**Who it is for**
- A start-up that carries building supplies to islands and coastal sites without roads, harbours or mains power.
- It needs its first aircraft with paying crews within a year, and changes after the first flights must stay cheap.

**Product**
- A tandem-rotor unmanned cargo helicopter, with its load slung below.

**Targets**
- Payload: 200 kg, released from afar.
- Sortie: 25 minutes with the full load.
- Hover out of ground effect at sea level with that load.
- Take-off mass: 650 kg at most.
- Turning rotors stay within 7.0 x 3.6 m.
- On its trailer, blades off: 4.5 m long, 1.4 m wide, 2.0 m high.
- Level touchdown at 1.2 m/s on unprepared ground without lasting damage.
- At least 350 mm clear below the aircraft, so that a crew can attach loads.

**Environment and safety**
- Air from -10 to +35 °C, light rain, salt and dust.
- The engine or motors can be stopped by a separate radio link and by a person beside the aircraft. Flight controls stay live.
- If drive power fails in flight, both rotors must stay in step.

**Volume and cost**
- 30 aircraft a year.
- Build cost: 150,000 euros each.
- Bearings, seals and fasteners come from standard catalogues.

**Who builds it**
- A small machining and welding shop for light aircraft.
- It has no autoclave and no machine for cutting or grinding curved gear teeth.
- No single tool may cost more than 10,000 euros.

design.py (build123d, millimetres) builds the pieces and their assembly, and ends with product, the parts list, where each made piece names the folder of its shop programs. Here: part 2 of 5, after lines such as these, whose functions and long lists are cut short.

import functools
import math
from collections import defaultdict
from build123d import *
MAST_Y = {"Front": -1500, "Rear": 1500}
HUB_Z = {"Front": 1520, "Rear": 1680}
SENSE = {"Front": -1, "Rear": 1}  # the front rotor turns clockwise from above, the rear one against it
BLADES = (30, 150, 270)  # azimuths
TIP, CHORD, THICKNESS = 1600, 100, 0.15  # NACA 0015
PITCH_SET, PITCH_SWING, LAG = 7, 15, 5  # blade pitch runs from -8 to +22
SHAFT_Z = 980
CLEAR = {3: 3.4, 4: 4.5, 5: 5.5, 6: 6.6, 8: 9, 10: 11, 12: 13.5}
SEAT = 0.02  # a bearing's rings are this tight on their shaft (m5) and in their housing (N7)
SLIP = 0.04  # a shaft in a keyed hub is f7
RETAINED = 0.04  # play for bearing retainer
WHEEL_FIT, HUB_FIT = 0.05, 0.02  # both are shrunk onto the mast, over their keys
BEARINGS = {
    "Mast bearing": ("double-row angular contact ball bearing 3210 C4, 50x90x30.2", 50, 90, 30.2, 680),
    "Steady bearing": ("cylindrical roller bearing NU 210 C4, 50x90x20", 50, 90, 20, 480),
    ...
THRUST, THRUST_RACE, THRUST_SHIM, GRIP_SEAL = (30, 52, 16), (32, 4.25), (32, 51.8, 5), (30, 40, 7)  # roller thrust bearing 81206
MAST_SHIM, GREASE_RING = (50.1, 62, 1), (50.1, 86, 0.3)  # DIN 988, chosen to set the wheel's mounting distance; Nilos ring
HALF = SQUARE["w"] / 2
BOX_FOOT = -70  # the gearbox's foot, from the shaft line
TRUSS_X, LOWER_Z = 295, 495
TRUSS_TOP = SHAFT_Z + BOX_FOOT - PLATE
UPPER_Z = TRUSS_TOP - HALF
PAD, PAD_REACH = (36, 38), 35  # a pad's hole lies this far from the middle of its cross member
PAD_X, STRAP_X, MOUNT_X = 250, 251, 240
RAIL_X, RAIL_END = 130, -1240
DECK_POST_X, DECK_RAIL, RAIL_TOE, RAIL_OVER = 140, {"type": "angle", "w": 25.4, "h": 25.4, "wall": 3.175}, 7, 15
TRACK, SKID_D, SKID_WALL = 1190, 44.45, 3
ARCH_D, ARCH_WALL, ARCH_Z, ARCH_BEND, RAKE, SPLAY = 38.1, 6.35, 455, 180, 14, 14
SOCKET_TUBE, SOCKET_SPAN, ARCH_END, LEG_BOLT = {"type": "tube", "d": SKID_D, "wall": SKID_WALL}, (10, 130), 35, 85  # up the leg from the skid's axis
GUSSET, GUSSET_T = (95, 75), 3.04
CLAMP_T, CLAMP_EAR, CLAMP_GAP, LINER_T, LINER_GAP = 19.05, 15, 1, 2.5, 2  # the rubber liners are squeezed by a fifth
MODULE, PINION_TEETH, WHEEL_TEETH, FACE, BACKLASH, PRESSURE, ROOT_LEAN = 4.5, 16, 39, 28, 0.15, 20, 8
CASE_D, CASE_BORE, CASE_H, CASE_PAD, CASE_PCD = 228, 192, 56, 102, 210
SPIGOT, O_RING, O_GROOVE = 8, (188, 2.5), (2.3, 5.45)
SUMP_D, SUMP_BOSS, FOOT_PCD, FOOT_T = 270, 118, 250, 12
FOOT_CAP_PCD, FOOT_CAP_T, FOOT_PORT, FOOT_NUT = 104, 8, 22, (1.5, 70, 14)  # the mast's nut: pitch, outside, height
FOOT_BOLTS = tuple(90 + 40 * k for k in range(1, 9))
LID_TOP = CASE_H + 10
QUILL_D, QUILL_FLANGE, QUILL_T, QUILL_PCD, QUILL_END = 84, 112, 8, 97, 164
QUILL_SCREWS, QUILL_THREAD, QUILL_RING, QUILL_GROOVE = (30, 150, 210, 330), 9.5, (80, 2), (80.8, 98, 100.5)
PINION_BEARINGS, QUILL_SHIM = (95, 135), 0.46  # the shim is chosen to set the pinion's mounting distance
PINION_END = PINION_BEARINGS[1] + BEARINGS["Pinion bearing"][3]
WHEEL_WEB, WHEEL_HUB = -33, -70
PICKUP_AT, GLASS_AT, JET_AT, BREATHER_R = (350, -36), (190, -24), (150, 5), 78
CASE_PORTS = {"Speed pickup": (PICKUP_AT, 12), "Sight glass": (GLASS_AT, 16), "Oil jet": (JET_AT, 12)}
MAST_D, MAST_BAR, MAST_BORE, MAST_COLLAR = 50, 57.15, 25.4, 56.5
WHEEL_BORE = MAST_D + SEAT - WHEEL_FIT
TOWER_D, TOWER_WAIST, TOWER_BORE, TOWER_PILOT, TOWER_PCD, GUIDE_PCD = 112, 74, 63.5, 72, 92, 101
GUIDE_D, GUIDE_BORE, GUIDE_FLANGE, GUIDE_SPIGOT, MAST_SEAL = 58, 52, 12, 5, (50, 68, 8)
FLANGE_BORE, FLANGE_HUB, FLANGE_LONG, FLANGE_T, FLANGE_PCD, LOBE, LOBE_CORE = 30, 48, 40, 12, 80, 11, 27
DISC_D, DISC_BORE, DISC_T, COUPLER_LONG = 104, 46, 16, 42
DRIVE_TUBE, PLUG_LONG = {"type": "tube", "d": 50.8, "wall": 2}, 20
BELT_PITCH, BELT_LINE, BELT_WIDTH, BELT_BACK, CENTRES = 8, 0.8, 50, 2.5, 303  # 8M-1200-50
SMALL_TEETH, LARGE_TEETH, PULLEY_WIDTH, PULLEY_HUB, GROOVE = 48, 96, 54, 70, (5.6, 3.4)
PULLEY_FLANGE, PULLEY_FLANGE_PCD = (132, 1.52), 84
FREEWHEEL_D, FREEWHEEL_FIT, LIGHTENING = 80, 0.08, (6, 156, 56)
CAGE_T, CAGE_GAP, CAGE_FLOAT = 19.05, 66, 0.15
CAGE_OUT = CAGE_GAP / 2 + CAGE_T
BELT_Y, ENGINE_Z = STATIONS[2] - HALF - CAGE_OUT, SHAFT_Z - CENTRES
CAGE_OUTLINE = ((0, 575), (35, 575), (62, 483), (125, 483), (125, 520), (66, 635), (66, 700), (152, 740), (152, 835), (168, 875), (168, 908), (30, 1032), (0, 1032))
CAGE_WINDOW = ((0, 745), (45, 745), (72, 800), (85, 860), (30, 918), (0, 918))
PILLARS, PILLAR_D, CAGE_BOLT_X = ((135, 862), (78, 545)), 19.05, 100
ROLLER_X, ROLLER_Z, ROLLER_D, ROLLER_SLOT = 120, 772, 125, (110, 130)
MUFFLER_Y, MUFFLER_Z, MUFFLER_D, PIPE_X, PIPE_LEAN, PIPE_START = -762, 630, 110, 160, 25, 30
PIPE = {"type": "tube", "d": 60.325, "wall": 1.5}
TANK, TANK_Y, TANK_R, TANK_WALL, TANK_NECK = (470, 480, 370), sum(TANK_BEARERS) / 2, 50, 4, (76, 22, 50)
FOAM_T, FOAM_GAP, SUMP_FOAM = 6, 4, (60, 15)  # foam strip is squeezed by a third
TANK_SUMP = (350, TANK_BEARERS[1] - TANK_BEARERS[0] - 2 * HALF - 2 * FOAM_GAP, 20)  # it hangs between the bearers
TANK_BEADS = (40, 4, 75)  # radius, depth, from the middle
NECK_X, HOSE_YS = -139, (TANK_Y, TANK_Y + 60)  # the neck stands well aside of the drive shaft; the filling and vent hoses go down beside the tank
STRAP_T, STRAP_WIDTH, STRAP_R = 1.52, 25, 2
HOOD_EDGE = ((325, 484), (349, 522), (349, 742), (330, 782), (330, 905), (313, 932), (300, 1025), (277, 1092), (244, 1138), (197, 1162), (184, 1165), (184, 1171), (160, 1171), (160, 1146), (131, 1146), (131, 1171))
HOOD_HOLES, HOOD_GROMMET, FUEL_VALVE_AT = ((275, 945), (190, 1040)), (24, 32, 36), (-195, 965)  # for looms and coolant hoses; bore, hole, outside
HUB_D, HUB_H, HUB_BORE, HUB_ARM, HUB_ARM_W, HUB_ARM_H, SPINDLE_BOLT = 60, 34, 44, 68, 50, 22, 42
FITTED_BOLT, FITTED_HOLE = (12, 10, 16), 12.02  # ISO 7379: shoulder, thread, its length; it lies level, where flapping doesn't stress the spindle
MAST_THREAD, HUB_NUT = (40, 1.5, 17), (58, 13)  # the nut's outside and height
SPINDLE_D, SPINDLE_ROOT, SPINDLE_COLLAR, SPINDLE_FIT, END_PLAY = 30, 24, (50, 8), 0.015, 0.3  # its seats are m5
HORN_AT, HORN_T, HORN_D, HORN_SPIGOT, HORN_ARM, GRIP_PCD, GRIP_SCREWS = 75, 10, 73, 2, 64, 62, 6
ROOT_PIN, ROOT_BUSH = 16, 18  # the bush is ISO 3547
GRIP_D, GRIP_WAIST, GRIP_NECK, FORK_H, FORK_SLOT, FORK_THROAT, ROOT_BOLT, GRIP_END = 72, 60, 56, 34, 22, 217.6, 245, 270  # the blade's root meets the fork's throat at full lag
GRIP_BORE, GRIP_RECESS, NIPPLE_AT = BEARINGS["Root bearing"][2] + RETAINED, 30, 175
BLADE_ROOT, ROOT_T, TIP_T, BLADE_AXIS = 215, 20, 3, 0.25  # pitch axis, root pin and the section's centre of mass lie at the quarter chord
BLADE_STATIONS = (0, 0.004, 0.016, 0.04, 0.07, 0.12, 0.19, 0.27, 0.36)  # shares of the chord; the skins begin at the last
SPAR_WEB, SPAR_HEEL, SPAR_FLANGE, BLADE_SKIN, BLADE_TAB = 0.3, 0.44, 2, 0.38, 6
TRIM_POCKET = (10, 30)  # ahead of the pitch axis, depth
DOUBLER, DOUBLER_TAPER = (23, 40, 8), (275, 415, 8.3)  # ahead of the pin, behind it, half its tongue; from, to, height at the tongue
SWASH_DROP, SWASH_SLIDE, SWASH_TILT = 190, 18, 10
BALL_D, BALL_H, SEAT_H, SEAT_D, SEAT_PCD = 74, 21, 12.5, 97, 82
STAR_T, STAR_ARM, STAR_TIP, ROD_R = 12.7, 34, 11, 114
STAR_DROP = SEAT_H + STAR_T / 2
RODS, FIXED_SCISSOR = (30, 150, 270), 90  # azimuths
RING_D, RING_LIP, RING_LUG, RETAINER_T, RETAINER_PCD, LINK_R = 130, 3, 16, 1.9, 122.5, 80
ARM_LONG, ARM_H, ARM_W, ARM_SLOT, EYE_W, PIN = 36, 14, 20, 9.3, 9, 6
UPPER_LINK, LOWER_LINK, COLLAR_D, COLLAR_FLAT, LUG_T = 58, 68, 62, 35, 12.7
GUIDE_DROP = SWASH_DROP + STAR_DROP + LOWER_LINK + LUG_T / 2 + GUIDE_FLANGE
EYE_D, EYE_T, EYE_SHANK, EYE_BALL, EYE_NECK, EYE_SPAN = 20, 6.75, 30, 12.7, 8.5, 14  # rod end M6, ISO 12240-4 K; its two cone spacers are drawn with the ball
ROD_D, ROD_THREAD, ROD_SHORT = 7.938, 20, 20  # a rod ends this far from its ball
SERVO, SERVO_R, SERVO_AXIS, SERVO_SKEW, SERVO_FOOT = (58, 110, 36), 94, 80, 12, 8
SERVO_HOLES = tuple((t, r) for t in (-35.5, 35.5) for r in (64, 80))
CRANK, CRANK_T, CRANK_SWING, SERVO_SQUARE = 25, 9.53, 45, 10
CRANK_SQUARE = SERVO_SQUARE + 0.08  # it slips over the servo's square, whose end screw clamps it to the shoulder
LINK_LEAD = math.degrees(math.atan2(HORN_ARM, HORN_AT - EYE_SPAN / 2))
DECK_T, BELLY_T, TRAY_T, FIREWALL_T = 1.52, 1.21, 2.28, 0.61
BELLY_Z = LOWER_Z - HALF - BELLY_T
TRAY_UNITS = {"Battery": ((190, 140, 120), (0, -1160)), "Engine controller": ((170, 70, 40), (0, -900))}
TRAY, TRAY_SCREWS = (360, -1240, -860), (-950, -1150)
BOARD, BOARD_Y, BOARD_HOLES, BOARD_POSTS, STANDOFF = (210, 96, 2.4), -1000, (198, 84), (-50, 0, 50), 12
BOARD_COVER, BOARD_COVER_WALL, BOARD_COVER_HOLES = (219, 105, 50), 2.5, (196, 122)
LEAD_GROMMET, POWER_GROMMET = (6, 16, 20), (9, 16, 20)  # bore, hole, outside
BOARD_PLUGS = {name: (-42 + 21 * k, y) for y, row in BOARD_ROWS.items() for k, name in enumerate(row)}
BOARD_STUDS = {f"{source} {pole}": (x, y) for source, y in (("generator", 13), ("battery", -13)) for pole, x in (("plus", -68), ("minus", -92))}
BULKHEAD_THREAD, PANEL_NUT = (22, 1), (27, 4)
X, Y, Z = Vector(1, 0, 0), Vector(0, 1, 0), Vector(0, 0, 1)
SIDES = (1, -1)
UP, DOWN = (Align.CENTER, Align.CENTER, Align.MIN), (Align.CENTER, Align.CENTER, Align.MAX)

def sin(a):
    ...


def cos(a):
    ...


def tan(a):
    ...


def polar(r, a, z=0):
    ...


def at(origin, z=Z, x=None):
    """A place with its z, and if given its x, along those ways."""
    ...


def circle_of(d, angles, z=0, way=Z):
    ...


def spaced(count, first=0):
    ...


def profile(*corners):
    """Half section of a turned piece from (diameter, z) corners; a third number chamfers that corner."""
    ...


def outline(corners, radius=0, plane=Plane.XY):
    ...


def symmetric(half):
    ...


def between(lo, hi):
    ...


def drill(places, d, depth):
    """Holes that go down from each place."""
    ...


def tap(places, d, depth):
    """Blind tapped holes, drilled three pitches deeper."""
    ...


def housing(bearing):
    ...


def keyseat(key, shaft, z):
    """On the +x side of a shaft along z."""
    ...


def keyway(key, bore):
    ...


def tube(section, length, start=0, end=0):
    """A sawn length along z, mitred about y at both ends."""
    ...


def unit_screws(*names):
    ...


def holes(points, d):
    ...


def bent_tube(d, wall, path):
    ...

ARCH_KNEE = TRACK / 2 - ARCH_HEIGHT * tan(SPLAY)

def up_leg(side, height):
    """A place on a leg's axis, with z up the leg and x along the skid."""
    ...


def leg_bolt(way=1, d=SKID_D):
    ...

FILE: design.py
def make_arch():
    """Flat in xz, its crown at the origin. It is the gear's spring, so it is drilled only at its feet."""
    with BuildLine() as path:
        FilletPolyline(up_leg(-1, ARCH_END).position, (-ARCH_KNEE, 0, 0), (ARCH_KNEE, 0, 0), up_leg(1, ARCH_END).position, radius=ARCH_BEND)
    stock = bent_tube(ARCH_D, ARCH_WALL, path.wire())
    with BuildPart() as part:
        add(stock)
        drill([up_leg(side, 0) * leg_bolt() for side in SIDES], 6.2, SKID_D)
    return part.part


LEG_ANGLE = math.degrees(math.acos(cos(SPLAY) * sin(RAKE)))


def cope():
    way = Vector(sin(LEG_ANGLE), 0, cos(LEG_ANGLE))
    return at(way * 35, way)


def make_skid_socket():
    """Coped and welded to the skid; the arch, whose alloy doesn't weld, is bolted into it."""
    start, end = SOCKET_SPAN
    stock = tube(SOCKET_TUBE, end - start)
    with BuildPart() as part:
        add(stock.moved(Pos(0, 0, start)))
        drill([cope()], 44.5, 70)
        drill([leg_bolt()], 6.2, SKID_D)
    return part.part


def make_gusset():
    """x runs along the skid, from where the leg's axis meets the skid's."""
    corner = Vector((SOCKET_TUBE["d"] / 2 + SKID_D / 2 * cos(LEG_ANGLE)) / sin(LEG_ANGLE), SKID_D / 2)
    leg = polar(1, LEG_ANGLE)
    with BuildPart() as part:
        extrude(outline([tuple(p)[:2] for p in (corner + X * 8, corner + X * GUSSET[0], corner + X * GUSSET[0] + Y * 4, corner + leg * GUSSET[1] + X * 4, corner + leg * GUSSET[1], corner + leg * 8)]), GUSSET_T, dir=Z)
    return part.part


def make_skid_plug():
    bore = SKID_D - 2 * SKID_WALL - 0.15
    with BuildPart() as part:
        revolve(profile((0, -16), (bore, -16, 1), (bore, 0), (SKID_D, 0), (SKID_D, 8, 4), (0, 8)), Axis.Z)
    return part.part


def arch_clamp(height, rim):
    """Half a clamp about the arch's axis z; its bolts run along y."""
    with BuildPart() as part:
        with BuildSketch():
            with Locations((0, CLAMP_GAP / 2)):
                Rectangle(2 * PAD_REACH + 22, height - CLAMP_GAP / 2, align=(Align.CENTER, Align.MIN))
            if rim:
                Circle(ARCH_D / 2 + LINER_GAP + rim)
                split(bisect_by=Plane.XZ.offset(-CLAMP_GAP / 2), keep=Keep.BOTTOM)
            Circle(ARCH_D / 2 + LINER_GAP, mode=Mode.SUBTRACT)
        extrude(amount=CLAMP_T)
        drill([at((side * PAD_REACH, height, CLAMP_T / 2), Y) for side in SIDES], CLEAR[8], height)
    return part.part


def make_arch_saddle():
    return arch_clamp(BELLY_Z - ARCH_Z, 0)


def make_arch_cap():
    return arch_clamp(CLAMP_EAR, 6)


# ================================================================ gearbox
CONE = MODULE / 2 * math.hypot(PINION_TEETH, WHEEL_TEETH)


def cone_angle(teeth):
    return math.degrees(math.asin(MODULE * teeth / 2 / CONE))


def on_cone(teeth, height, size=1):
    """(diameter, z) at that height over the pitch cone's large end, scaled toward the apex at the origin."""
    a = cone_angle(teeth)
    return 2 * size * (CONE * sin(a) + height * cos(a)), size * (height * sin(a) - CONE * cos(a))


def flank(teeth, height):
    """A point of the involute on the back cone: across the gap, and over the pitch line."""
    pitch = MODULE * teeth / 2 / cos(cone_angle(teeth))
    base, r = pitch * cos(PRESSURE), pitch + height
    involute = lambda a: math.tan(a) - a
    half = (math.pi * MODULE / 2 + BACKLASH) / (2 * pitch) - involute(math.radians(PRESSURE)) + involute(math.acos(min(base / r, 1)))
    return r * math.sin(half) - max(base - r, 0) * tan(ROOT_LEAN), r * math.cos(half) - pitch


TOE = 1 - FACE / CONE
FLANK_HEIGHTS = [MODULE * k / 4 for k in range(-5, 6)]


def back_cone(teeth, across, height, size=1):
    d, z = on_cone(teeth, height, size)
    return Vector(d / 2, across * size, z)


def tooth_gap(teeth):
    wires = []
    for size in (TOE - 0.04, 1.04):
        left, right = ([back_cone(teeth, side * u, v, size) for u, v in (flank(teeth, h) for h in FLANK_HEIGHTS)] for side in SIDES)
        wires.append(Wire([Edge.make_spline(left), Edge.make_line(left[-1], right[-1]), Edge.make_spline(right[::-1]), Edge.make_line(right[0], left[0])]))
    return Solid.make_loft(wires, ruled=True)


def wheel_blank():
    back, front = on_cone(WHEEL_TEETH, -12), on_cone(WHEEL_TEETH, MODULE, TOE)
    web = front[0] - 2 * (front[1] - WHEEL_WEB) / tan(cone_angle(WHEEL_TEETH))
    return profile((WHEEL_BORE, WHEEL_HUB, 0.5), (68, WHEEL_HUB, 0.5), (68, back[1]), back, on_cone(WHEEL_TEETH, MODULE), front, (web, WHEEL_WEB), (WHEEL_BORE, WHEEL_WEB, 1))


def make_bevel_wheel():
    gap = tooth_gap(WHEEL_TEETH)
    with BuildPart() as part:
        revolve(wheel_blank(), Axis.Z)
        with PolarLocations(0, WHEEL_TEETH):
            add(gap, mode=Mode.SUBTRACT)
        keyway("wheel", MAST_D)
    return part.part


PINION_TAIL = PINION_END + FLANGE_LONG - 2
PINION_KEY = PINION_END + 19.5


def pinion_blank():
    nose, back, seat = on_cone(PINION_TEETH, -8, TOE), on_cone(PINION_TEETH, -8), BEARINGS["Pinion bearing"][1] + SEAT
    return profile((0, nose[1]), nose, on_cone(PINION_TEETH, MODULE, TOE), on_cone(PINION_TEETH, MODULE), back, (44, back[1]), (44, -PINION_BEARINGS[0]), (seat, -PINION_BEARINGS[0]),
                   (seat, 0.75 - PINION_END, 0.5), (FLANGE_BORE - SLIP, 0.75 - PINION_END), (FLANGE_BORE - SLIP, -PINION_TAIL, 1), (0, -PINION_TAIL))


def make_bevel_pinion():
    gap = tooth_gap(PINION_TEETH)
    with BuildPart() as part:
        revolve(pinion_blank(), Axis.Z)
        with PolarLocations(0, PINION_TEETH):
            add(gap, mode=Mode.SUBTRACT)
        keyseat("flange", FLANGE_BORE, -PINION_KEY)
        tap([at((0, 0, -PINION_TAIL), -Z)], 12, 26)
    return part.part


def make_gear_case():
    with BuildPart() as part:
        revolve(profile((CASE_BORE, -CASE_H, 1), (CASE_D, -CASE_H, 1), (CASE_D, CASE_H, 1), (CASE_BORE, CASE_H, 1)), Axis.Z)
        split(bisect_by=Plane.XZ.offset(-CASE_PAD))
        drill([at((0, CASE_PAD, 0), Y)], QUILL_D, 30)
        tap([at(p, Y) for p in quill_screws(CASE_PAD)], 6, QUILL_THREAD)
        tap(circle_of(CASE_PCD, spaced(6), CASE_H) + circle_of(CASE_PCD, spaced(6), -CASE_H, -Z), 8, 17)
        for (a, z), d in CASE_PORTS.values():
            drill([at(polar(CASE_D / 2, a, z), polar(1, a))], d, 24)
            drill([at(polar(CASE_D / 2, a, z), polar(1, a))], d + 9, 1.5)
    return part.part


def quill_screws(y):
    return [Vector(QUILL_PCD / 2 * cos(a), y, QUILL_PCD / 2 * sin(a)) for a in QUILL_SCREWS]


def spigot(face, way):
    """Corners of a cover's spigot with its O-ring groove, from the joint face into the case."""
    d, root, (near, far) = CASE_BORE - 0.06, O_RING[0], (face + way * z for z in O_GROOVE)
    return [(d, face), (d, near), (root, near), (root, far), (d, far), (d, face + way * SPIGOT, 0.8)]


SUMP_SHOULDER = WHEEL_HUB - MAST_SHIM[2]
SUMP_SEAT = SUMP_SHOULDER - BEARINGS["Mast bearing"][3]
SUMP_FLOOR, MAST_FOOT = SUMP_SEAT - 4, SUMP_SEAT - FOOT_NUT[2] - 2
FOOT_CAP_END = MAST_FOOT - 13


def foot_cap_screws(z):
    return circle_of(FOOT_CAP_PCD, spaced(6), z, -Z)


def foot_ports():
    """For the oil pump's suction hose and the drain plug."""
    return circle_of(2 * FOOT_PORT, spaced(2), FOOT_CAP_END, -Z)


def make_sump():
    """Its bearing alone locates the mast, next to the wheel, so that warmth doesn't move the mesh."""
    seat = housing("Mast bearing")
    with BuildPart() as part:
        revolve(profile((seat, SUMP_FLOOR, 1), (SUMP_BOSS, SUMP_FLOOR, 1), (SUMP_BOSS, BOX_FOOT), (SUMP_D, BOX_FOOT, 0.5), (SUMP_D, BOX_FOOT + FOOT_T, 1), (CASE_D, BOX_FOOT + FOOT_T), (CASE_D, -CASE_H),
                        *spigot(-CASE_H, 1), (180, SPIGOT - CASE_H), (172, -61), (82, -63, 1), (82, SUMP_SHOULDER), (seat, SUMP_SHOULDER)), Axis.Z)
        drill(circle_of(FOOT_PCD, FOOT_BOLTS, -CASE_H) + circle_of(CASE_PCD, spaced(6), -CASE_H), CLEAR[8], 14)
        drill(circle_of(CASE_PCD, spaced(6), BOX_FOOT, -Z), 14, 8.5)
        tap(foot_cap_screws(SUMP_FLOOR), 6, 14)
    return part.part


def make_foot_cap():
    """It closes the sump and clamps the mast bearing's outer ring."""
    pilot, under = housing("Mast bearing") - 0.06, SUMP_FLOOR - FOOT_CAP_T
    with BuildPart() as part:
        revolve(profile((0, FOOT_CAP_END), (88, FOOT_CAP_END, 2), (88, under), (SUMP_BOSS, under, 0.5), (SUMP_BOSS, SUMP_FLOOR, 0.5), (pilot, SUMP_FLOOR), (pilot, SUMP_SEAT, 0.5), (78, SUMP_SEAT),
                        (78, MAST_FOOT - 3), (0, MAST_FOOT - 3)), Axis.Z)
        drill(foot_cap_screws(under), CLEAR[6], FOOT_CAP_T)
        drill(foot_ports(), 12, 10)
    return part.part


def servo_frames():
    """On the lid: z out along each servo's output, y up."""
    return [at(polar(SERVO_R, a - SERVO_SKEW, LID_TOP + SERVO_AXIS), polar(1, a - SERVO_SKEW), polar(1, a - SERVO_SKEW + 90)) for a in RODS]


def servo_screws(z):
    return [Pos(polar(r, a - SERVO_SKEW, z) + polar(t, a - SERVO_SKEW + 90)) for a in RODS for t, r in SERVO_HOLES]


def make_lid():
    with BuildPart() as part:
        revolve(profile((TOWER_PILOT, CASE_H - SPIGOT, 0.5), *spigot(CASE_H, -1)[::-1], (CASE_D, CASE_H, 0.5), (CASE_D, LID_TOP, 1), (TOWER_PILOT, LID_TOP, 1)), Axis.Z)
        drill(circle_of(CASE_PCD, spaced(6), LID_TOP), CLEAR[8], 10)
        drill(circle_of(TOWER_PCD, spaced(6), LID_TOP), CLEAR[6], 18)
        drill([Pos(polar(BREATHER_R, FIXED_SCISSOR - SERVO_SKEW, LID_TOP))], 10, 18)
        tap(servo_screws(LID_TOP), 5, 10)
    return part.part


def make_quill():
    """The pinion's housing; z runs out from the gearbox's centre."""
    seat, width = housing("Pinion bearing"), BEARINGS["Pinion bearing"][3]
    (inner, outer), (root, near, far), d, back = PINION_BEARINGS, QUILL_GROOVE, QUILL_D - 0.04, CASE_PAD + QUILL_T
    with BuildPart() as part:
        revolve(profile((seat, inner, 0.5), (d, inner, 1), (d, near), (root, near), (root, far), (d, far), (d, CASE_PAD + QUILL_SHIM), (QUILL_FLANGE, CASE_PAD + QUILL_SHIM, 0.5), (QUILL_FLANGE, back, 0.5), (QUILL_D, back), (QUILL_D, QUILL_END, 1),
                        (seat, QUILL_END, 1), (seat, outer), (63, outer), (63, inner + width), (seat, inner + width)), Axis.Z)
        drill(circle_of(QUILL_PCD, QUILL_SCREWS, back), CLEAR[6], QUILL_T)
    return part.part


def make_quill_shim():
    with BuildPart() as part:
        with BuildSketch():
            Circle(QUILL_FLANGE / 2 - 1)
            Circle(QUILL_D / 2 + 0.6, mode=Mode.SUBTRACT)
            holes(circle_of(QUILL_PCD, QUILL_SCREWS), CLEAR[6])
        extrude(amount=QUILL_SHIM)
    return part.part


SPACER_LONG = PINION_BEARINGS[1] - PINION_BEARINGS[0] - BEARINGS["Pinion bearing"][3]


def make_pinion_spacer():
    """Between the inner rings; it is faced to the length that preloads them."""
    bore = BEARINGS["Pinion bearing"][1] + 0.2
    with BuildPart() as part:
        revolve(profile((bore, 0, 0.5), (44, 0, 0.5), (44, SPACER_LONG, 0.5), (bore, SPACER_LONG, 0.5)), Axis.Z)
    return part.part


def tower_top(end):
    return HUB_Z[end] - GUIDE_DROP - SHAFT_Z


def top_seat(end):
    return tower_top(end) - GUIDE_SPIGOT - BEARINGS["Steady bearing"][3]


def tower(end):
    top, seat, flare = tower_top(end), top_seat(end) - 0.5, (TOWER_D - TOWER_WAIST) / 2
    bore = housing("Steady bearing")
    with BuildPart() as part:
        revolve(profile((TOWER_BORE, LID_TOP - 5), (TOWER_PILOT - 0.04, LID_TOP - 5, 0.8), (TOWER_PILOT - 0.04, LID_TOP), (TOWER_D, LID_TOP, 0.5), (TOWER_D, LID_TOP + 12), (TOWER_WAIST, LID_TOP + 12 + 3.5 * flare),
                        (TOWER_WAIST, seat - flare), (TOWER_D, seat), (TOWER_D, top, 0.5), (bore, top, 1), (bore, seat), (78, seat), (TOWER_BORE, seat - 8)), Axis.Z)
        tap(circle_of(TOWER_PCD, spaced(6), LID_TOP, -Z), 6, 13.5)
        tap(circle_of(GUIDE_PCD, spaced(6), top), 6, 15)
    return part.part


def make_front_tower():
    return tower("Front")


def make_rear_tower():
    return tower("Rear")


COLLAR_FOOT = SWASH_DROP - BALL_H - SWASH_SLIDE  # under the hub: the upper stop of the swashplate's ball
SCISSOR_DROP = SWASH_DROP - UPPER_LINK
WHEEL_KEY = (WHEEL_WEB + WHEEL_HUB) / 2 - 1
FOOT_RELIEF = (SUMP_SEAT - 1, SUMP_SEAT + 2.15)


def mast(end):
    hub, seat, journal = HUB_Z[end] - SHAFT_Z, top_seat(end), MAST_D + SEAT
    thread, _, length = MAST_THREAD
    neck, shoulder = hub + HUB_H - 1, seat - GREASE_RING[2]
    with BuildPart() as part:
        revolve(profile((MAST_BORE, MAST_FOOT), (MAST_D, MAST_FOOT, 1.2), (MAST_D, FOOT_RELIEF[0]), (MAST_D - 2.4, FOOT_RELIEF[0]), (MAST_D - 2.4, FOOT_RELIEF[1]), (journal - 0.6, FOOT_RELIEF[1]), (journal, FOOT_RELIEF[1] + 1.5),
                        (journal, WHEEL_WEB), (MAST_COLLAR, WHEEL_WEB), (MAST_COLLAR, WHEEL_WEB + 8), (MAST_D - 2, WHEEL_WEB + 20), (MAST_D - 2, seat - 20), (MAST_COLLAR, seat - 8),
                        (MAST_COLLAR, shoulder), (journal, shoulder), (journal, seat + 34), (MAST_D - 0.2, seat + 35), (MAST_D - 0.2, hub - HUB_H, 0.3), (HUB_BORE + HUB_FIT, hub - HUB_H), (HUB_BORE + HUB_FIT, neck, 0.5),
                        (thread - 2.4, neck), (thread - 2.4, neck + 3.15), (thread, neck + 3.15), (thread, neck + length, 1.2), (MAST_BORE, neck + length)), Axis.Z)
        keyseat("wheel", MAST_D, WHEEL_KEY)
        keyseat("hub", HUB_BORE, hub)
        a = scissor_azimuth(end) + 90
        drill([at(polar(MAST_D / 2, a, hub - SCISSOR_DROP), polar(1, a))], 6, 13)
    return part.part


def make_front_mast():
    return mast("Front")


def make_rear_mast():
    return mast("Rear")


def make_swash_guide():
    """Stands on the tower at z = 0, and holds the mast's upper bearing down."""
    stop, top = GUIDE_DROP - SWASH_DROP - BALL_H - SWASH_SLIDE, GUIDE_DROP - COLLAR_FOOT - 1.5
    _, seal, width = MAST_SEAL
    with BuildPart() as part:
        revolve(profile((seal, -GUIDE_SPIGOT, 1), (BEARINGS["Steady bearing"][2] - 0.05, -GUIDE_SPIGOT, 0.8), (BEARINGS["Steady bearing"][2] - 0.05, 0), (TOWER_D, 0, 0.5), (TOWER_D, GUIDE_FLANGE, 0.5), (GUIDE_D + 4, GUIDE_FLANGE),
                        (GUIDE_D + 4, stop), (GUIDE_D - 0.1, stop), (GUIDE_D - 0.1, top, 1), (GUIDE_BORE, top), (GUIDE_BORE, width - 4), (seal, width - 4)), Axis.Z)
        drill(circle_of(GUIDE_PCD, spaced(6), GUIDE_FLANGE), CLEAR[6], GUIDE_FLANGE)
    return part.part


# ================================================================ couplings and belt stage
def spider():
    """Three lobes round a core, for the bolts of a flexible disc."""
    with BuildSketch() as sketch:
        Circle(LOBE_CORE)
        with PolarLocations(FLANGE_PCD / 4, 3):
            SlotCenterToCenter(FLANGE_PCD / 2, 2 * LOBE)
        fillet([v for v in vertices() if abs(Vector(v).length - LOBE_CORE) < 0.01 and abs(v.Y) > 1], 7)
    return sketch.sketch


def flange_blank():
    return profile((FLANGE_BORE, 0, 0.8), (FLANGE_HUB, 0, 1), (FLANGE_HUB, FLANGE_LONG - FLANGE_T), (DISC_D, FLANGE_LONG - FLANGE_T), (DISC_D, FLANGE_LONG), (FLANGE_BORE, FLANGE_LONG, 0.5))


def make_drive_flange():
    with BuildPart() as part:
        revolve(flange_blank(), Axis.Z)
        extrude(spider(), FLANGE_LONG, mode=Mode.INTERSECT)
        drill(circle_of(FLANGE_PCD, spaced(3), FLANGE_LONG), 8, FLANGE_T)
        keyway("flange", FLANGE_BORE)
    return part.part


SHAFT_NECK = 30  # from the disc to the tube


def shaft_end_blank():
    d = DRIVE_TUBE["d"]
    plug_d = d - 2 * DRIVE_TUBE["wall"] - 0.2
    return profile((38, 0, 0.5), (DISC_D, 0), (DISC_D, FLANGE_T), (d, FLANGE_T), (d, SHAFT_NECK), (plug_d, SHAFT_NECK), (plug_d, SHAFT_NECK + PLUG_LONG, 1), (38, SHAFT_NECK + PLUG_LONG))


def make_shaft_end():
    with BuildPart() as part:
        revolve(shaft_end_blank(), Axis.Z)
        extrude(spider(), SHAFT_NECK + PLUG_LONG, mode=Mode.INTERSECT)
        drill(circle_of(FLANGE_PCD, spaced(3), FLANGE_T), 8, FLANGE_T)
    return part.part


def coupler_blank():
    return profile((38, 0, 0.5), (DISC_D, 0), (DISC_D, COUPLER_LONG), (38, COUPLER_LONG, 0.5))


def make_coupler():
    """Between two flexible discs, it lets the engine move on its mounts."""
    with BuildPart() as part:
        revolve(coupler_blank(), Axis.Z)
        extrude(spider(), COUPLER_LONG, mode=Mode.INTERSECT)
        tap(circle_of(FLANGE_PCD, spaced(3), COUPLER_LONG) + circle_of(FLANGE_PCD, spaced(3), 0, -Z), 8, 18)
    return part.part


def shaft_span(end):
    """The y of the two flange faces between which a drive shaft and its discs lie: at the cage, at the gearbox."""
    way = math.copysign(1, MAST_Y[end])
    return BELT_Y + way * (CAGE_OUT + FLANGE_LONG), MAST_Y[end] - way * (PINION_END + FLANGE_LONG)


def drive_tube_length(end):
    a, b = shaft_span(end)
    return abs(b - a) - 2 * (DISC_T + SHAFT_NECK)


def make_front_drive_tube():
    return tube(DRIVE_TUBE, drive_tube_length("Front"))


def make_rear_drive_tube():
    return tube(DRIVE_TUBE, drive_tube_length("Rear"))


SHAFT_TAIL, SHAFT_KEY = CAGE_OUT + FLANGE_LONG - 2, CAGE_OUT + 19.5


def pulley_shaft(flanged):
    """From the belt's middle; flanged: the ends that carry a drive flange."""
    seat, shoulder = BEARINGS["Pulley bearing"][1] + SEAT, CAGE_OUT - 0.75
    end = lambda way: [(seat, way * shoulder, 0.5), (FLANGE_BORE - SLIP, way * shoulder), (FLANGE_BORE - SLIP, way * SHAFT_TAIL, 1), (0, way * SHAFT_TAIL)] if way in flanged else [(seat, way * shoulder, 1), (0, way * shoulder)]
    with BuildPart() as part:
        revolve(profile(*end(-1)[::-1], *end(1)), Axis.Z)
        keyseat("pulley", seat - SEAT, 0)
        for way in SIDES:
            if way in flanged:
                keyseat("flange", FLANGE_BORE, way * SHAFT_KEY)
            tap([at((0, 0, way * (SHAFT_TAIL if way in flanged else shoulder)), Z * way)], 12, 28 if way in flanged else 29)
    return part.part


def make_upper_shaft():
    return pulley_shaft(SIDES)


def make_lower_shaft():
    return pulley_shaft((-1,))


def pulley_d(teeth):
    return teeth * BELT_PITCH / math.pi - 2 * BELT_LINE  # 8M


def belt_grooves(teeth):
    width, depth = GROOVE
    with BuildSketch(Plane.XY.offset(-PULLEY_WIDTH / 2)) as grooves:
        with PolarLocations(pulley_d(teeth) / 2 - depth + width, teeth):
            SlotOverall(2 * width, width)
    extrude(grooves.sketch, PULLEY_WIDTH, mode=Mode.SUBTRACT)


def pulley_flange_screws(way, over=0):
    return circle_of(PULLEY_FLANGE_PCD, spaced(4, 45), way * (PULLEY_WIDTH / 2 + over), Z * way)


def make_pulley_flange():
    with BuildPart() as part:
        with BuildSketch():
            Circle(PULLEY_FLANGE[0] / 2)
            Circle(FLANGE_HUB / 2 + 0.15, mode=Mode.SUBTRACT)
            holes(circle_of(PULLEY_FLANGE_PCD, spaced(4, 45)), CLEAR[5])
        extrude(amount=PULLEY_FLANGE[1])
    return part.part


def make_small_pulley():
    d, bore, w, hub = pulley_d(SMALL_TEETH), BEARINGS["Pulley bearing"][1] + 0.03, PULLEY_WIDTH / 2, PULLEY_HUB / 2
    with BuildPart() as part:
        revolve(profile((bore, -hub, 0.5), (FLANGE_HUB, -hub), (FLANGE_HUB, -w), (d, -w, 0.5), (d, w, 0.5), (FLANGE_HUB, w), (FLANGE_HUB, hub), (bore, hub, 0.5)), Axis.Z)
        belt_grooves(SMALL_TEETH)
        keyway("pulley", bore - 0.03)
        tap([p for way in SIDES for p in pulley_flange_screws(way)], 5, 12)
    return part.part


def make_large_pulley():
    d, bore, w = pulley_d(LARGE_TEETH), FREEWHEEL_D - FREEWHEEL_FIT, PULLEY_WIDTH / 2
    count, pcd, hole = LIGHTENING
    with BuildPart() as part:
        revolve(profile((bore, -w, 1), (d, -w, 0.5), (d, w, 0.5), (bore, w, 1)), Axis.Z)
        belt_grooves(LARGE_TEETH)
        keyway("pulley", FREEWHEEL_D)
        drill(circle_of(pcd, spaced(count, 30), w), hole, PULLEY_WIDTH)
    return part.part


def pillars():
    return [(side * x, z) for x, z in PILLARS for side in SIDES]


def cage_bolts():
    return [(side * CAGE_BOLT_X, z) for z in (LOWER_Z, UPPER_Z) for side in SIDES]


def cage_blank():
    """The cage plate's outline; its y is the height over the floor."""
    with BuildSketch() as sketch:
        add(outline(symmetric(CAGE_OUTLINE), 12))
        add(outline(symmetric(CAGE_WINDOW), 14), mode=Mode.SUBTRACT)
        with Locations(*((side * sum(ROLLER_SLOT) / 2, ROLLER_Z) for side in SIDES)):
            SlotCenterToCenter(ROLLER_SLOT[1] - ROLLER_SLOT[0], CLEAR[12], mode=Mode.SUBTRACT)
        holes([(0, SHAFT_Z), (0, ENGINE_Z)], 64)
    return sketch.sketch


def make_cage_plate():
    with BuildPart() as part:
        extrude(cage_blank(), CAGE_T, dir=Z)
        drill([Pos(0, z, CAGE_T) for z in (SHAFT_Z, ENGINE_Z)], housing("Pulley bearing"), CAGE_OUT - PULLEY_HUB / 2 + CAGE_FLOAT)
        drill([Pos(x, z, CAGE_T) for x, z in pillars()], CLEAR[8], CAGE_T)
        drill([Pos(x, z, CAGE_T) for x, z in cage_bolts()], 8, CAGE_T)
        drill([at((side * CAGE_OUTLINE[7][0], ROLLER_Z, CAGE_T / 2), X * side) for side in SIDES], 6, 20)
    return part.part


def make_pillar():
    with BuildPart() as part:
        revolve(profile((0, 0), (PILLAR_D, 0, 0.5), (PILLAR_D, CAGE_GAP, 0.5), (0, CAGE_GAP)), Axis.Z)
        tap([Pos(0, 0, CAGE_GAP), at((0, 0, 0), -Z)], 8, 18)
    return part.part


# ================================================================ rotor head
def link_azimuths(end):
    return [a + SENSE[end] * LINK_LEAD for a in BLADES]


def scissor_azimuth(end):
    return 150 + SENSE[end] * (LINK_LEAD - 60)


def hub_outline():
    with BuildSketch() as sketch:
        with PolarLocations(HUB_ARM / 2, 3, 60):
            Rectangle(HUB_ARM, HUB_ARM_W)
        fillet([v for v in vertices() if Vector(v).length < HUB_ARM], 16)
        fillet([v for v in vertices() if Vector(v).length > HUB_ARM], 6)
    return sketch.sketch


def fitted_holes():
    return [at(polar(SPINDLE_BOLT, a) + polar(HUB_ARM_W / 2, a + 90), polar(1, a + 90)) for a in spaced(3, 60)]


HUB_BLANK = 2 * HUB_ARM + 8


def hub_blank():
    return profile((HUB_BORE, -HUB_H, 1), (HUB_D, -HUB_H, 2), (HUB_D, -HUB_ARM_H), (HUB_BLANK, -HUB_ARM_H), (HUB_BLANK, HUB_ARM_H), (HUB_D, HUB_ARM_H), (HUB_D, HUB_H, 2), (HUB_BORE, HUB_H, 0.5))

def make_hub():
    with BuildPart() as part:
        revolve(hub_blank(), Axis.Z)
        extrude(hub_outline(), HUB_H, both=True, mode=Mode.INTERSECT)
        drill([at(polar(HUB_ARM, a), polar(1, a)) for a in spaced(3, 60)], SPINDLE_D, HUB_ARM - SPINDLE_ROOT)
        drill(fitted_holes(), FITTED_HOLE, HUB_ARM_W)
        keyway("hub", HUB_BORE)
    return part.part


GRIP_AT = HORN_AT + HORN_T
INNER_BEARING = GRIP_AT + HORN_SPIGOT
THRUST_AT = INNER_BEARING + BEARINGS["Root bearing"][3] + THRUST_SHIM[2]
COLLAR_AT = THRUST_AT + THRUST[2]
OUTER_BEARING = round(COLLAR_AT + SPINDLE_COLLAR[1] + 2)
GRIP_FLOOR = OUTER_BEARING + BEARINGS["Grip bearing"][3]
SPINDLE_SEATS = tuple(BEARINGS[name][1] + SPINDLE_FIT for name in ("Root bearing", "Grip bearing"))


def make_spindle():
    """Like horn, grip and blade it lies along z, measured from the mast"""
    (collar, wide), (seat, nose) = SPINDLE_COLLAR, SPINDLE_SEATS
    with BuildPart() as part:
        revolve(profile((0, SPINDLE_ROOT), (seat, SPINDLE_ROOT, 1), (seat, COLLAR_AT), (collar, COLLAR_AT, 0.5), (collar, COLLAR_AT + wide, 0.5), (25, COLLAR_AT + wide),
                        (25, OUTER_BEARING), (nose, OUTER_BEARING), (nose, GRIP_FLOOR, 0.8), (0, GRIP_FLOOR)), Axis.Z)
        drill([at((seat / 2, 0, SPINDLE_BOLT), X)], FITTED_HOLE, seat)
    return part.part


def make_thrust_shim():
    """It passes the blade's pull from the needle bearing's outer ring to the whole back of the thrust race"""
    bore, outside, thick = THRUST_SHIM
    with BuildPart() as part:
        revolve(profile((bore, 1), (HORN_RECESS, 1), (HORN_RECESS, 0), (outside, 0, 0.5), (outside, thick), (bore, thick)), Axis.Z)
    return part.part


def horn_outline():
    with BuildSketch() as sketch:
        Circle(HORN_D / 2)
        with Locations((HORN_ARM / 2, 0)):
            SlotCenterToCenter(HORN_ARM, 18)
        fillet([v for v in vertices() if abs(Vector(v).length - HORN_D / 2) < 0.01 and v.X > 0], 25)
    return sketch.sketch


HORN_PILOT, HORN_RECESS, HORN_BORE = GRIP_BORE - 0.06, GRIP_SEAL[1], SPINDLE_D + 1
SEAL_AT = INNER_BEARING - GRIP_SEAL[2] - 0.5


def make_pitch_horn():
    """It closes the grip and carries the blade's pull to the thrust bearing."""
    with BuildPart() as part:
        extrude(horn_outline().moved(Pos(0, 0, HORN_AT)), HORN_T, dir=Z)
        with Locations((0, 0, GRIP_AT)):
            Cylinder(HORN_PILOT / 2, HORN_SPIGOT, align=UP)
        drill([Pos(0, 0, INNER_BEARING)], HORN_RECESS, INNER_BEARING - SEAL_AT)
        drill([Pos(0, 0, GRIP_AT)], HORN_BORE, HORN_T)
        drill(circle_of(GRIP_PCD, spaced(GRIP_SCREWS, 30), GRIP_AT), CLEAR[5], HORN_T)
        drill([Pos(HORN_ARM, 0, GRIP_AT)], 6, HORN_T)
    return part.part


FORK_START = GRIP_FLOOR + 7


def grip_blank():
    root, outer, step_ = GRIP_BORE, BEARINGS["Grip bearing"][2] + RETAINED, OUTER_BEARING - 0.5
    return profile((root, GRIP_AT, 0.5), (GRIP_D, GRIP_AT, 0.5), (GRIP_D, GRIP_AT + 13), (GRIP_WAIST, GRIP_AT + 25), (GRIP_WAIST, OUTER_BEARING), (GRIP_NECK, OUTER_BEARING + 8), (GRIP_NECK, GRIP_END - 18),
                   (GRIP_NECK - 14, GRIP_END), (0, GRIP_END), (0, GRIP_FLOOR + END_PLAY), (GRIP_RECESS, GRIP_FLOOR + END_PLAY), (GRIP_RECESS, GRIP_FLOOR), (outer, GRIP_FLOOR), (outer, step_, 0.5), (root, step_))


def make_grip():
    with BuildPart() as part:
        revolve(grip_blank(), Axis.Z)
        for side in SIDES:
            add(between((-GRIP_D, side * FORK_H / 2, FORK_START), (GRIP_D, side * GRIP_D, GRIP_END + 1)), mode=Mode.SUBTRACT)
        with BuildSketch(Plane.YZ):
            with Locations((0, FORK_THROAT + 50)):
                SlotCenterToCenter(100, FORK_SLOT, rotation=90)
        extrude(amount=GRIP_D, both=True, mode=Mode.SUBTRACT)
        drill([at((0, FORK_H / 2, ROOT_BOLT), Y)], ROOT_PIN, FORK_H)
        drill([at((0, 0, GRIP_FLOOR), -Z)], 16, NIPPLE_AT + 5 - GRIP_FLOOR)  # the grease's way
        drill([at((0, FORK_H / 2, NIPPLE_AT), Y)], 6, FORK_H / 2)
        tap(circle_of(GRIP_PCD, spaced(GRIP_SCREWS, 30), GRIP_AT, -Z), 5, 11.5)
    return part.part


def airfoil(s):
    """The upper side at that share of the chord; x = 0 is the pitch axis, and the nose points to +x."""
    half = 5 * THICKNESS * (0.2969 * math.sqrt(s) - 0.126 * s - 0.3516 * s ** 2 + 0.2843 * s ** 3 - 0.1015 * s ** 4) + 0.004 * s ** 4
    return (BLADE_AXIS - s) * CHORD, half * CHORD


BLADE_LONG, TRAILING_EDGE, SKIN_EDGE = TIP - TIP_T - BLADE_ROOT, (BLADE_AXIS - 1) * CHORD, airfoil(BLADE_STATIONS[-1])
SKIN_SLOPE = math.degrees(math.atan2(SKIN_EDGE[1] - BLADE_SKIN, SKIN_EDGE[0] - TRAILING_EDGE - BLADE_TAB))


def under_skin(s, depth=0):
    x = (BLADE_AXIS - s) * CHORD
    return x, (x - TRAILING_EDGE - BLADE_TAB) * tan(SKIN_SLOPE) - depth


def nosed_section(*tail):
    """The airfoil's nose, closed by these corners of the upper side and their mirror."""
    upper = [airfoil(s) for s in BLADE_STATIONS]
    points = upper[::-1] + [(x, -y) for x, y in upper[1:]]
    with BuildSketch() as sketch:
        with BuildLine():
            for k in range(0, len(points) - 1, 2):
                ThreePointArc(*points[k:k + 3])
            Polyline(points[-1], *((x, -y) for x, y in tail), *tail[::-1], points[0])
        make_face()
    return sketch.sketch


def blade_section():
    return nosed_section((TRAILING_EDGE + BLADE_TAB, BLADE_SKIN), (TRAILING_EDGE, BLADE_SKIN))


def spar_section():
    return nosed_section(under_skin(BLADE_STATIONS[-1]), under_skin(SPAR_HEEL), under_skin(SPAR_HEEL, SPAR_FLANGE), (under_skin(SPAR_WEB)[0], under_skin(SPAR_HEEL, SPAR_FLANGE)[1]))


def make_blade():
    with BuildPart() as part:
        extrude(spar_section().moved(Pos(0, 0, BLADE_ROOT)), BLADE_LONG, dir=Z)
        drill([at((0, ROOT_T, ROOT_BOLT), Y)], ROOT_BUSH, 2 * ROOT_T)
        tap([Pos(TRIM_POCKET[0], 0, TIP - TIP_T)], 8, TRIM_POCKET[1])  # for the set screws that balance the rotor
    return part.part


def make_blade_skin():
    """About its middle. Both skins are bonded together along the tab, which is bent to trim the blade."""
    knee = TRAILING_EDGE + BLADE_TAB
    with BuildPart() as part:
        extrude(outline(((TRAILING_EDGE, 0), (knee, 0), under_skin(BLADE_STATIONS[-1]), SKIN_EDGE, (knee, BLADE_SKIN), (TRAILING_EDGE, BLADE_SKIN))), BLADE_LONG / 2, both=True)
    return part.part


def doubler_outline():
    (ahead, behind, tongue), (start, end, _) = DOUBLER, DOUBLER_TAPER
    return outline(((ahead, BLADE_ROOT), (ahead, start), (tongue, end), (-tongue, end), (-behind, start), (-behind, BLADE_ROOT + behind - ahead), (-ahead, BLADE_ROOT)), plane=Plane.XZ)


@functools.cache
def make_left_doubler():
    """Bonded onto the blade's root; it tapers, to lead the bending out of the spar"""
    start, end, high = DOUBLER_TAPER
    with BuildPart() as part:
        extrude(doubler_outline(), ROOT_T / 2, dir=Y)
        split(bisect_by=Plane((0, ROOT_T / 2, start), z_dir=(0, end - start, ROOT_T / 2 - high)), keep=Keep.BOTTOM)
        extrude(blade_section(), TIP, dir=Z, mode=Mode.SUBTRACT)
        drill([at((0, ROOT_T, ROOT_BOLT), Y)], ROOT_BUSH, ROOT_T)
    return part.part


def make_right_doubler():
    return mirror(make_left_doubler(), Plane.XZ)


def make_blade_tip():
    with BuildPart() as part:
        extrude(blade_section(), TIP_T, dir=Z)
        drill([Pos(under_skin(SPAR_HEEL)[0], 0, TIP_T)], 3, TIP_T)  # it drains the blade
        drill([Pos(TRIM_POCKET[0], 0, TIP_T)], 8.4, TIP_T)
    return part.part


def make_swash_ball():
    with BuildPart() as part:
        Sphere(BALL_D / 2 - 0.07)
        Box(BALL_D, BALL_D, 2 * BALL_H, mode=Mode.INTERSECT)
        Hole(GUIDE_D / 2 + 0.05)
    return part.part


def make_swash_seat():
    """Two of them close round the ball and clamp the bearing's inner ring."""
    _, bore, _, width, _ = BEARINGS["Swash bearing"]
    with BuildPart() as part:
        revolve(profile((0, 0.05), (bore + SEAT, 0.05, 0.5), (bore + SEAT, width / 2), (SEAT_D, width / 2), (SEAT_D, SEAT_H, 0.5), (0, SEAT_H)), Axis.Z)
        Sphere(BALL_D / 2, mode=Mode.SUBTRACT)
        drill(circle_of(SEAT_PCD, spaced(6), SEAT_H), CLEAR[4], SEAT_H)
    return part.part


STAR_REACH, STAR_ARMS = ROD_R - EYE_SPAN / 2, (*RODS, FIXED_SCISSOR)


def star_outline():
    with BuildSketch() as sketch:
        Circle(SEAT_D / 2 + 4)
        with Locations(*(Rot(0, 0, a) for a in STAR_ARMS)):
            Polygon((0, -STAR_ARM / 2), (STAR_REACH, -STAR_TIP / 2), (STAR_REACH, STAR_TIP / 2), (0, STAR_ARM / 2), align=None)
        fillet([v for v in vertices() if abs(Vector(v).length - SEAT_D / 2 - 4) < 0.01 and abs(v.Y) > 1], 12)
        Circle(BALL_D / 2 - 0.5, mode=Mode.SUBTRACT)
    return sketch.sketch


def make_swash_star():
    """The fixed ring: three arms for the servo rods and one for the scissor."""
    with BuildPart() as part:
        extrude(star_outline().moved(Pos(0, 0, -SEAT_H - STAR_T)), STAR_T, dir=Z)
        drill(circle_of(SEAT_PCD, spaced(6), -SEAT_H), 4, STAR_T)
        tap([at(polar(STAR_REACH, a, -STAR_DROP), polar(1, a)) for a in STAR_ARMS], 6, 14)
    return part.part


RING_REACH, RING_LUGS = LINK_R - EYE_SPAN / 2, (0, 60, 180, 300)  # the first lug takes the scissor
RING_TOP = BEARINGS["Swash bearing"][3] / 2
RETAINER_SCREWS = spaced(4, 45)


def ring_outline():
    with BuildSketch() as sketch:
        Circle(RING_D / 2)
        with Locations(*(Rot(0, 0, a) for a in RING_LUGS)):
            Rectangle(RING_REACH, RING_LUG, align=(Align.MIN, Align.CENTER))
        fillet([v for v in vertices() if abs(Vector(v).length - RING_D / 2) < 0.01], 7)
    return sketch.sketch


def ring_blank():
    seat, lip = housing("Swash bearing"), BEARINGS["Swash bearing"][2] - 6
    return profile((lip, -RING_TOP - RING_LIP), (2 * RING_REACH + 3, -RING_TOP - RING_LIP), (2 * RING_REACH + 3, RING_TOP), (seat, RING_TOP, 0.4), (seat, -RING_TOP), (lip, -RING_TOP))


def make_rotating_ring():
    with BuildPart() as part:
        revolve(ring_blank(), Axis.Z)
        extrude(ring_outline(), 20, both=True, mode=Mode.INTERSECT)
        drill([at(polar(RING_REACH, a), polar(1, a)) for a in RING_LUGS], 6, 17)
        tap(circle_of(RETAINER_PCD, RETAINER_SCREWS, RING_TOP), 3, 8)
    return part.part


def make_retainer():
    with BuildPart() as part:
        with BuildSketch():
            Circle(RING_D / 2)
            Circle(BEARINGS["Swash bearing"][2] / 2 - 3, mode=Mode.SUBTRACT)
            holes(circle_of(RETAINER_PCD, RETAINER_SCREWS), CLEAR[3])
        extrude(amount=RETAINER_T)
    return part.part


def collar_outline():
    with BuildSketch() as sketch:
        Circle(COLLAR_D / 2 + 1)
        Rectangle(LINK_R - ARM_LONG + 6, EYE_W, align=(Align.MIN, Align.CENTER))
        Rectangle(COLLAR_FLAT, 14, align=(Align.MAX, Align.CENTER))
        fillet([v for v in vertices() if abs(Vector(v).length - COLLAR_D / 2 - 1) < 0.01], 3.5)
    return sketch.sketch


def collar_blank():
    """With a sleeve that reaches up to the hub."""
    foot, top, reach = SCISSOR_DROP - COLLAR_FOOT, SCISSOR_DROP - HUB_H - 0.5, 2 * (LINK_R - ARM_LONG + 7)
    return profile((MAST_D - 0.15, foot, 0.5), (COLLAR_D, foot), (COLLAR_D, -ARM_H / 2), (reach, -ARM_H / 2), (reach, ARM_H / 2), (HUB_D - 2, ARM_H / 2), (HUB_D - 2, top, 1), (MAST_D - 0.15, top, 0.5))


def make_scissor_collar():
    with BuildPart() as part:
        revolve(collar_blank(), Axis.Z)
        extrude(collar_outline(), SCISSOR_DROP, both=True, mode=Mode.INTERSECT)
        drill([at((LINK_R - ARM_LONG, EYE_W / 2, 0), Y)], PIN + 0.03, EYE_W)
        drill([at((-COLLAR_FLAT, 0, 0), -X)], CLEAR[6], 12)
    return part.part


def make_scissor_lug():
    """Lies on the swash guide's flange under two of its screws"""
    with BuildPart() as part:
        with BuildSketch():
            add(outline([(x, y) for y, x in symmetric(((35, 35), (35, 52), (EYE_W / 2 + 3, 60), (EYE_W / 2, 64), (EYE_W / 2, ROD_R - ARM_LONG + 6)))], 2))
            holes(circle_of(GUIDE_PCD, (-30, 30)), CLEAR[6])
        extrude(amount=LUG_T, dir=Z)
        drill([at((ROD_R - ARM_LONG, EYE_W / 2, LUG_T / 2), Y)], PIN + 0.03, EYE_W)
    return part.part


def arm_outline():
    with BuildSketch() as sketch:
        with Locations((ARM_LONG / 2, 0)):
            RectangleRounded(ARM_LONG + 12, ARM_W, 2)
        with Locations((-6, 0), (ARM_LONG + 6, 0)):
            RectangleRounded(35, ARM_SLOT, 3.4, mode=Mode.SUBTRACT)
    return sketch.sketch


def make_scissor_arm():
    with BuildPart() as part:
        extrude(arm_outline(), ARM_H / 2 - 1, both=True)
        drill([at((x, ARM_W / 2, 0), Y) for x in (0, ARM_LONG)], PIN - 0.02, ARM_W)
    return part.part


def crank_outline():
    with BuildSketch() as sketch:
        Circle(12)
        with Locations((CRANK / 2, 0)):
            SlotCenterToCenter(CRANK, 16)
        fillet([v for v in vertices() if abs(Vector(v).length - 12) < 0.01 and v.X > 0], 12)
    return sketch.sketch


def make_servo_crank():
    with BuildPart() as part:
        extrude(crank_outline(), CRANK_T, dir=Z)
        Box(CRANK_SQUARE, CRANK_SQUARE, 3 * CRANK_T, mode=Mode.SUBTRACT)
        drill([Pos(CRANK, 0, CRANK_T)], 6, CRANK_T)
    return part.part


def grip_frame(end, a):
    """z out along the blade, x toward its leading edge."""
    return at((0, MAST_Y[end], HUB_Z[end]), polar(1, a), polar(SENSE[end] * cos(PITCH_SET), a + 90, sin(PITCH_SET)))


def point(frame, x=0, y=0, z=0):
    return (frame * Pos(x, y, z)).position


def swash_centre(end):
    return Vector(0, MAST_Y[end], HUB_Z[end] - SWASH_DROP)


def pitch_link_ends(end, k):
    return point(grip_frame(end, BLADES[k]), HORN_ARM, 0, HORN_AT - EYE_SPAN / 2), swash_centre(end) + polar(LINK_R, link_azimuths(end)[k])


def servo_rod_ends(end, k):
    return point(Pos(0, MAST_Y[end], SHAFT_Z) * servo_frames()[k], CRANK, 0, ROD_R - SERVO_R), swash_centre(end) + polar(ROD_R, RODS[k], -STAR_DROP)


def rod_length(ends):
    return round((ends[1] - ends[0]).length - 2 * ROD_SHORT)


def rod(length):
    """M6 at both ends, about its middle."""
    half = [(0, 0), (6, 0, 0.8), (6, ROD_THREAD - 2), (4.6, ROD_THREAD - 2), (4.6, ROD_THREAD), (ROD_D, ROD_THREAD, 0.5)]
    with BuildPart() as part:
        revolve(profile(*((d, z - length / 2, *c) for d, z, *c in half), *((d, length / 2 - z, *c) for d, z, *c in half[::-1])), Axis.Z)
    return part.part


def tommy_hole():
    return at((ROD_D / 2, 0, 0), X)


def make_pitch_rod():
    """A turnbuckle, to track the blade: the thread at +z is left-handed."""
    stock = rod(rod_length(pitch_link_ends("Front", 0)))
    with BuildPart() as part:
        add(stock)
        drill([tommy_hole()], 2.5, ROD_D)
    return part.part


def make_front_servo_rod():
    return rod(rod_length(servo_rod_ends("Front", 0)))


def make_rear_servo_rod():
    return rod(rod_length(servo_rod_ends("Rear", 0)))


# ================================================================ fuel, exhaust, electrics
def tank_body(inset):
    neck, high, _ = TANK_NECK
    with BuildPart() as part:
        with Locations((0, 0, inset)):
            Box(*(size - 2 * inset for size in TANK), align=UP)
        fillet(edges(), TANK_R - inset)
        with BuildSketch(Plane.XY.offset(inset)):
            RectangleRounded(TANK_SUMP[0] - 2 * inset, TANK_SUMP[1] - 2 * inset, 30 - inset)
        extrude(amount=-TANK_SUMP[2])
        fillet(faces().sort_by(Axis.Z)[0].edges(), 9 - inset)
        fillet(faces().filter_by(Plane.XY).sort_by(Axis.Z)[1].inner_wires()[0].edges(), 2.5 + inset)
        r, deep, apart = TANK_BEADS
        for side in SIDES:
            across = [at((side * apart, 0, z), Y) for z in (TANK[2] + r - deep, deep - r - TANK_SUMP[2])]
            upright = [Pos(*p, TANK[2] / 2) for way in SIDES for p in ((side * apart, way * (TANK[1] / 2 + r - deep)), (way * (TANK[0] / 2 + r - deep), side * apart))]
            with Locations(*across, *upright):
                Cylinder(r + inset, TANK[1], mode=Mode.SUBTRACT)
        with Locations((NECK_X, 0, TANK[2] - 10)):
            Cylinder(neck / 2 - inset, high + 10 - inset, align=UP)
        fillet(edges().filter_by(GeomType.CIRCLE).group_by(Axis.Z)[-1], 8 - inset)
        fillet([e for e in edges().filter_by(GeomType.CIRCLE) if abs(e.radius - neck / 2 + inset) < 0.01 and abs(e.arc_center.Z - TANK[2] + inset) < 0.01], 6 + inset)
    return part.part


def make_tank():
    outer, inner = tank_body(0), tank_body(TANK_WALL)
    with BuildPart() as part:
        add(outer)
        add(inner, mode=Mode.SUBTRACT)
        drill([Pos(NECK_X, 0, TANK[2] + TANK_NECK[1])], TANK_NECK[2], TANK_WALL + 2)
    return part.part


STRAP_END = STRAP_X + 14


def make_tank_strap():
    wide, high, shoulder = TANK[0] / 2 + FOAM_GAP, TANK[2] + FOAM_GAP, TANK_R + FOAM_GAP
    with BuildPart() as part:
        with BuildSketch(Plane.XZ):
            Polygon(*symmetric(((STRAP_END, 0), (STRAP_END, STRAP_T), (wide + STRAP_T, STRAP_T), (wide + STRAP_T, high + STRAP_T))), align=None)
            fillet(vertices().group_by(Axis.Y)[-1], shoulder + STRAP_T)
            fillet([v for v in vertices() if abs(abs(v.X) - wide - STRAP_T) < 0.01 and v.Y < 2], STRAP_R)
        extrude(amount=STRAP_WIDTH / 2, both=True)
        with BuildSketch(Plane.XZ):
            Polygon(*symmetric(((STRAP_END, -1), (STRAP_END, 0), (wide, 0), (wide, high))), align=None)
            fillet(vertices().group_by(Axis.Y)[-1], shoulder)
            fillet([v for v in vertices() if abs(abs(v.X) - wide) < 0.01 and v.Y < 2], STRAP_R + STRAP_T)
        extrude(amount=STRAP_WIDTH, both=True, mode=Mode.SUBTRACT)
        drill([Pos(side * STRAP_X, 0, 2) for side in SIDES], CLEAR[8], 3)
    return part.part


def make_firewall():
    """Its y is the height over the floor."""
    with BuildPart() as part:
        with BuildSketch():
            add(outline(symmetric(((TRUSS_X - HALF - 1, LOWER_Z - HALF + 1), (TRUSS_X - HALF - 1, TRUSS_TOP))), 3))
            holes(cage_bolts(), CLEAR[8])
        extrude(amount=FIREWALL_T)
    return part.part


def hood_screws():
    return [(side * x, z) for x, z in ((TRUSS_X + PAD_REACH, 650), (DECK_POST_X - PAD_REACH, 1120)) for side in SIDES]


def hood_grommets():
    return [(side * x, z) for x, z in HOOD_HOLES for side in SIDES]


def make_firewall_hood():
    """It carries the firewall on to the side panels and the deck; fireproof sealant closes their edges."""
    inside = TRUSS_X + HALF + 1
    with BuildPart() as part:
        with BuildSketch():
            add(outline(symmetric(((inside, TRUSS_TOP + 1), (inside, HOOD_EDGE[0][1]), *HOOD_EDGE))))
            holes([(0, SHAFT_Z)], DISC_D + 8)
            holes(hood_screws(), CLEAR[8])
            holes(hood_grommets(), HOOD_GROMMET[1])
            holes([FUEL_VALVE_AT], BULKHEAD_THREAD[0] + 0.4)
        extrude(amount=FIREWALL_T, dir=Z)
    return part.part


PIPE_WAY = Vector(0, sin(PIPE_LEAN), -cos(PIPE_LEAN))
PIPE_LONG = round((MUFFLER_Z - BELLY_Z + 8) / cos(PIPE_LEAN) - PIPE_START)


def make_tailpipe():
    """It blows down and aft; its end is cut level."""
    return tube(PIPE, PIPE_LONG, 0, PIPE_LEAN)


def tray_screws():
    return [(side * (RAIL_X + PAD_REACH), y) for y in TRAY_SCREWS for side in SIDES]


def board_screws(y=0):
    return [(side * BOARD_HOLES[0] / 2, y + way * BOARD_HOLES[1] / 2) for side in SIDES for way in SIDES] + [(x, y) for x in BOARD_POSTS]


def board_cover_screws(y=0):
    return [(side * BOARD_COVER_HOLES[0] / 2, y + way * BOARD_COVER_HOLES[1] / 2) for side in SIDES for way in SIDES]


def make_board_cover():
    """It keeps rain and grit off the power board; each lead leaves through a grommet over its plug or stud."""
    (wide, deep, high), wall = BOARD_COVER, BOARD_COVER_WALL
    with BuildPart() as part:
        with BuildSketch():
            RectangleRounded(wide, deep, 4)
        extrude(amount=high)
        with BuildSketch():
            with GridLocations(BOARD_COVER_HOLES[0], 1, 2, 1):
                SlotCenterToCenter(BOARD_COVER_HOLES[1], 15, rotation=90)
            holes(board_cover_screws(), CLEAR[5])
        extrude(amount=wall)
        Box(wide - 2 * wall, deep - 2 * wall, high - wall, align=UP, mode=Mode.SUBTRACT)
        drill([Pos(x, y, high) for x, y in (BOARD_PLUGS | BOARD_STUDS).values()], LEAD_GROMMET[1], wall)
    return part.part


def make_tray():
    wide, front, rear = TRAY
    with BuildPart() as part:
        with BuildSketch():
            add(outline(symmetric(((wide / 2, front), (wide / 2, rear))), 8))
            holes(tray_screws(), CLEAR[8])
            holes(unit_screws(*TRAY_UNITS), CLEAR[5])
            holes(board_cover_screws(BOARD_Y), 6.4)  # for M5 clinch nuts
            holes(board_screws(BOARD_Y), 4.2)  # for M3 clinch stand-offs
        extrude(amount=TRAY_T)
    return part.part


def make_power_board():
    with BuildPart() as part:
        with BuildSketch():
            Rectangle(*BOARD[:2])
            holes(board_screws(), 3.2)
        extrude(amount=BOARD[2])
    return part.part


# ================================================================ bought parts
def shank(d, length):
    revolve(profile((0, -length), (d, -length, min(0.6, d * 0.12)), (d, 0), (0, 0)), Axis.Z)


def hexagon(flats, z, height, mode=Mode.ADD):
    with BuildSketch(Plane.XY.offset(z)) as sketch:
        RegularPolygon(flats / 2, 6, major_radius=False)
    extrude(sketch.sketch, height, mode=mode)
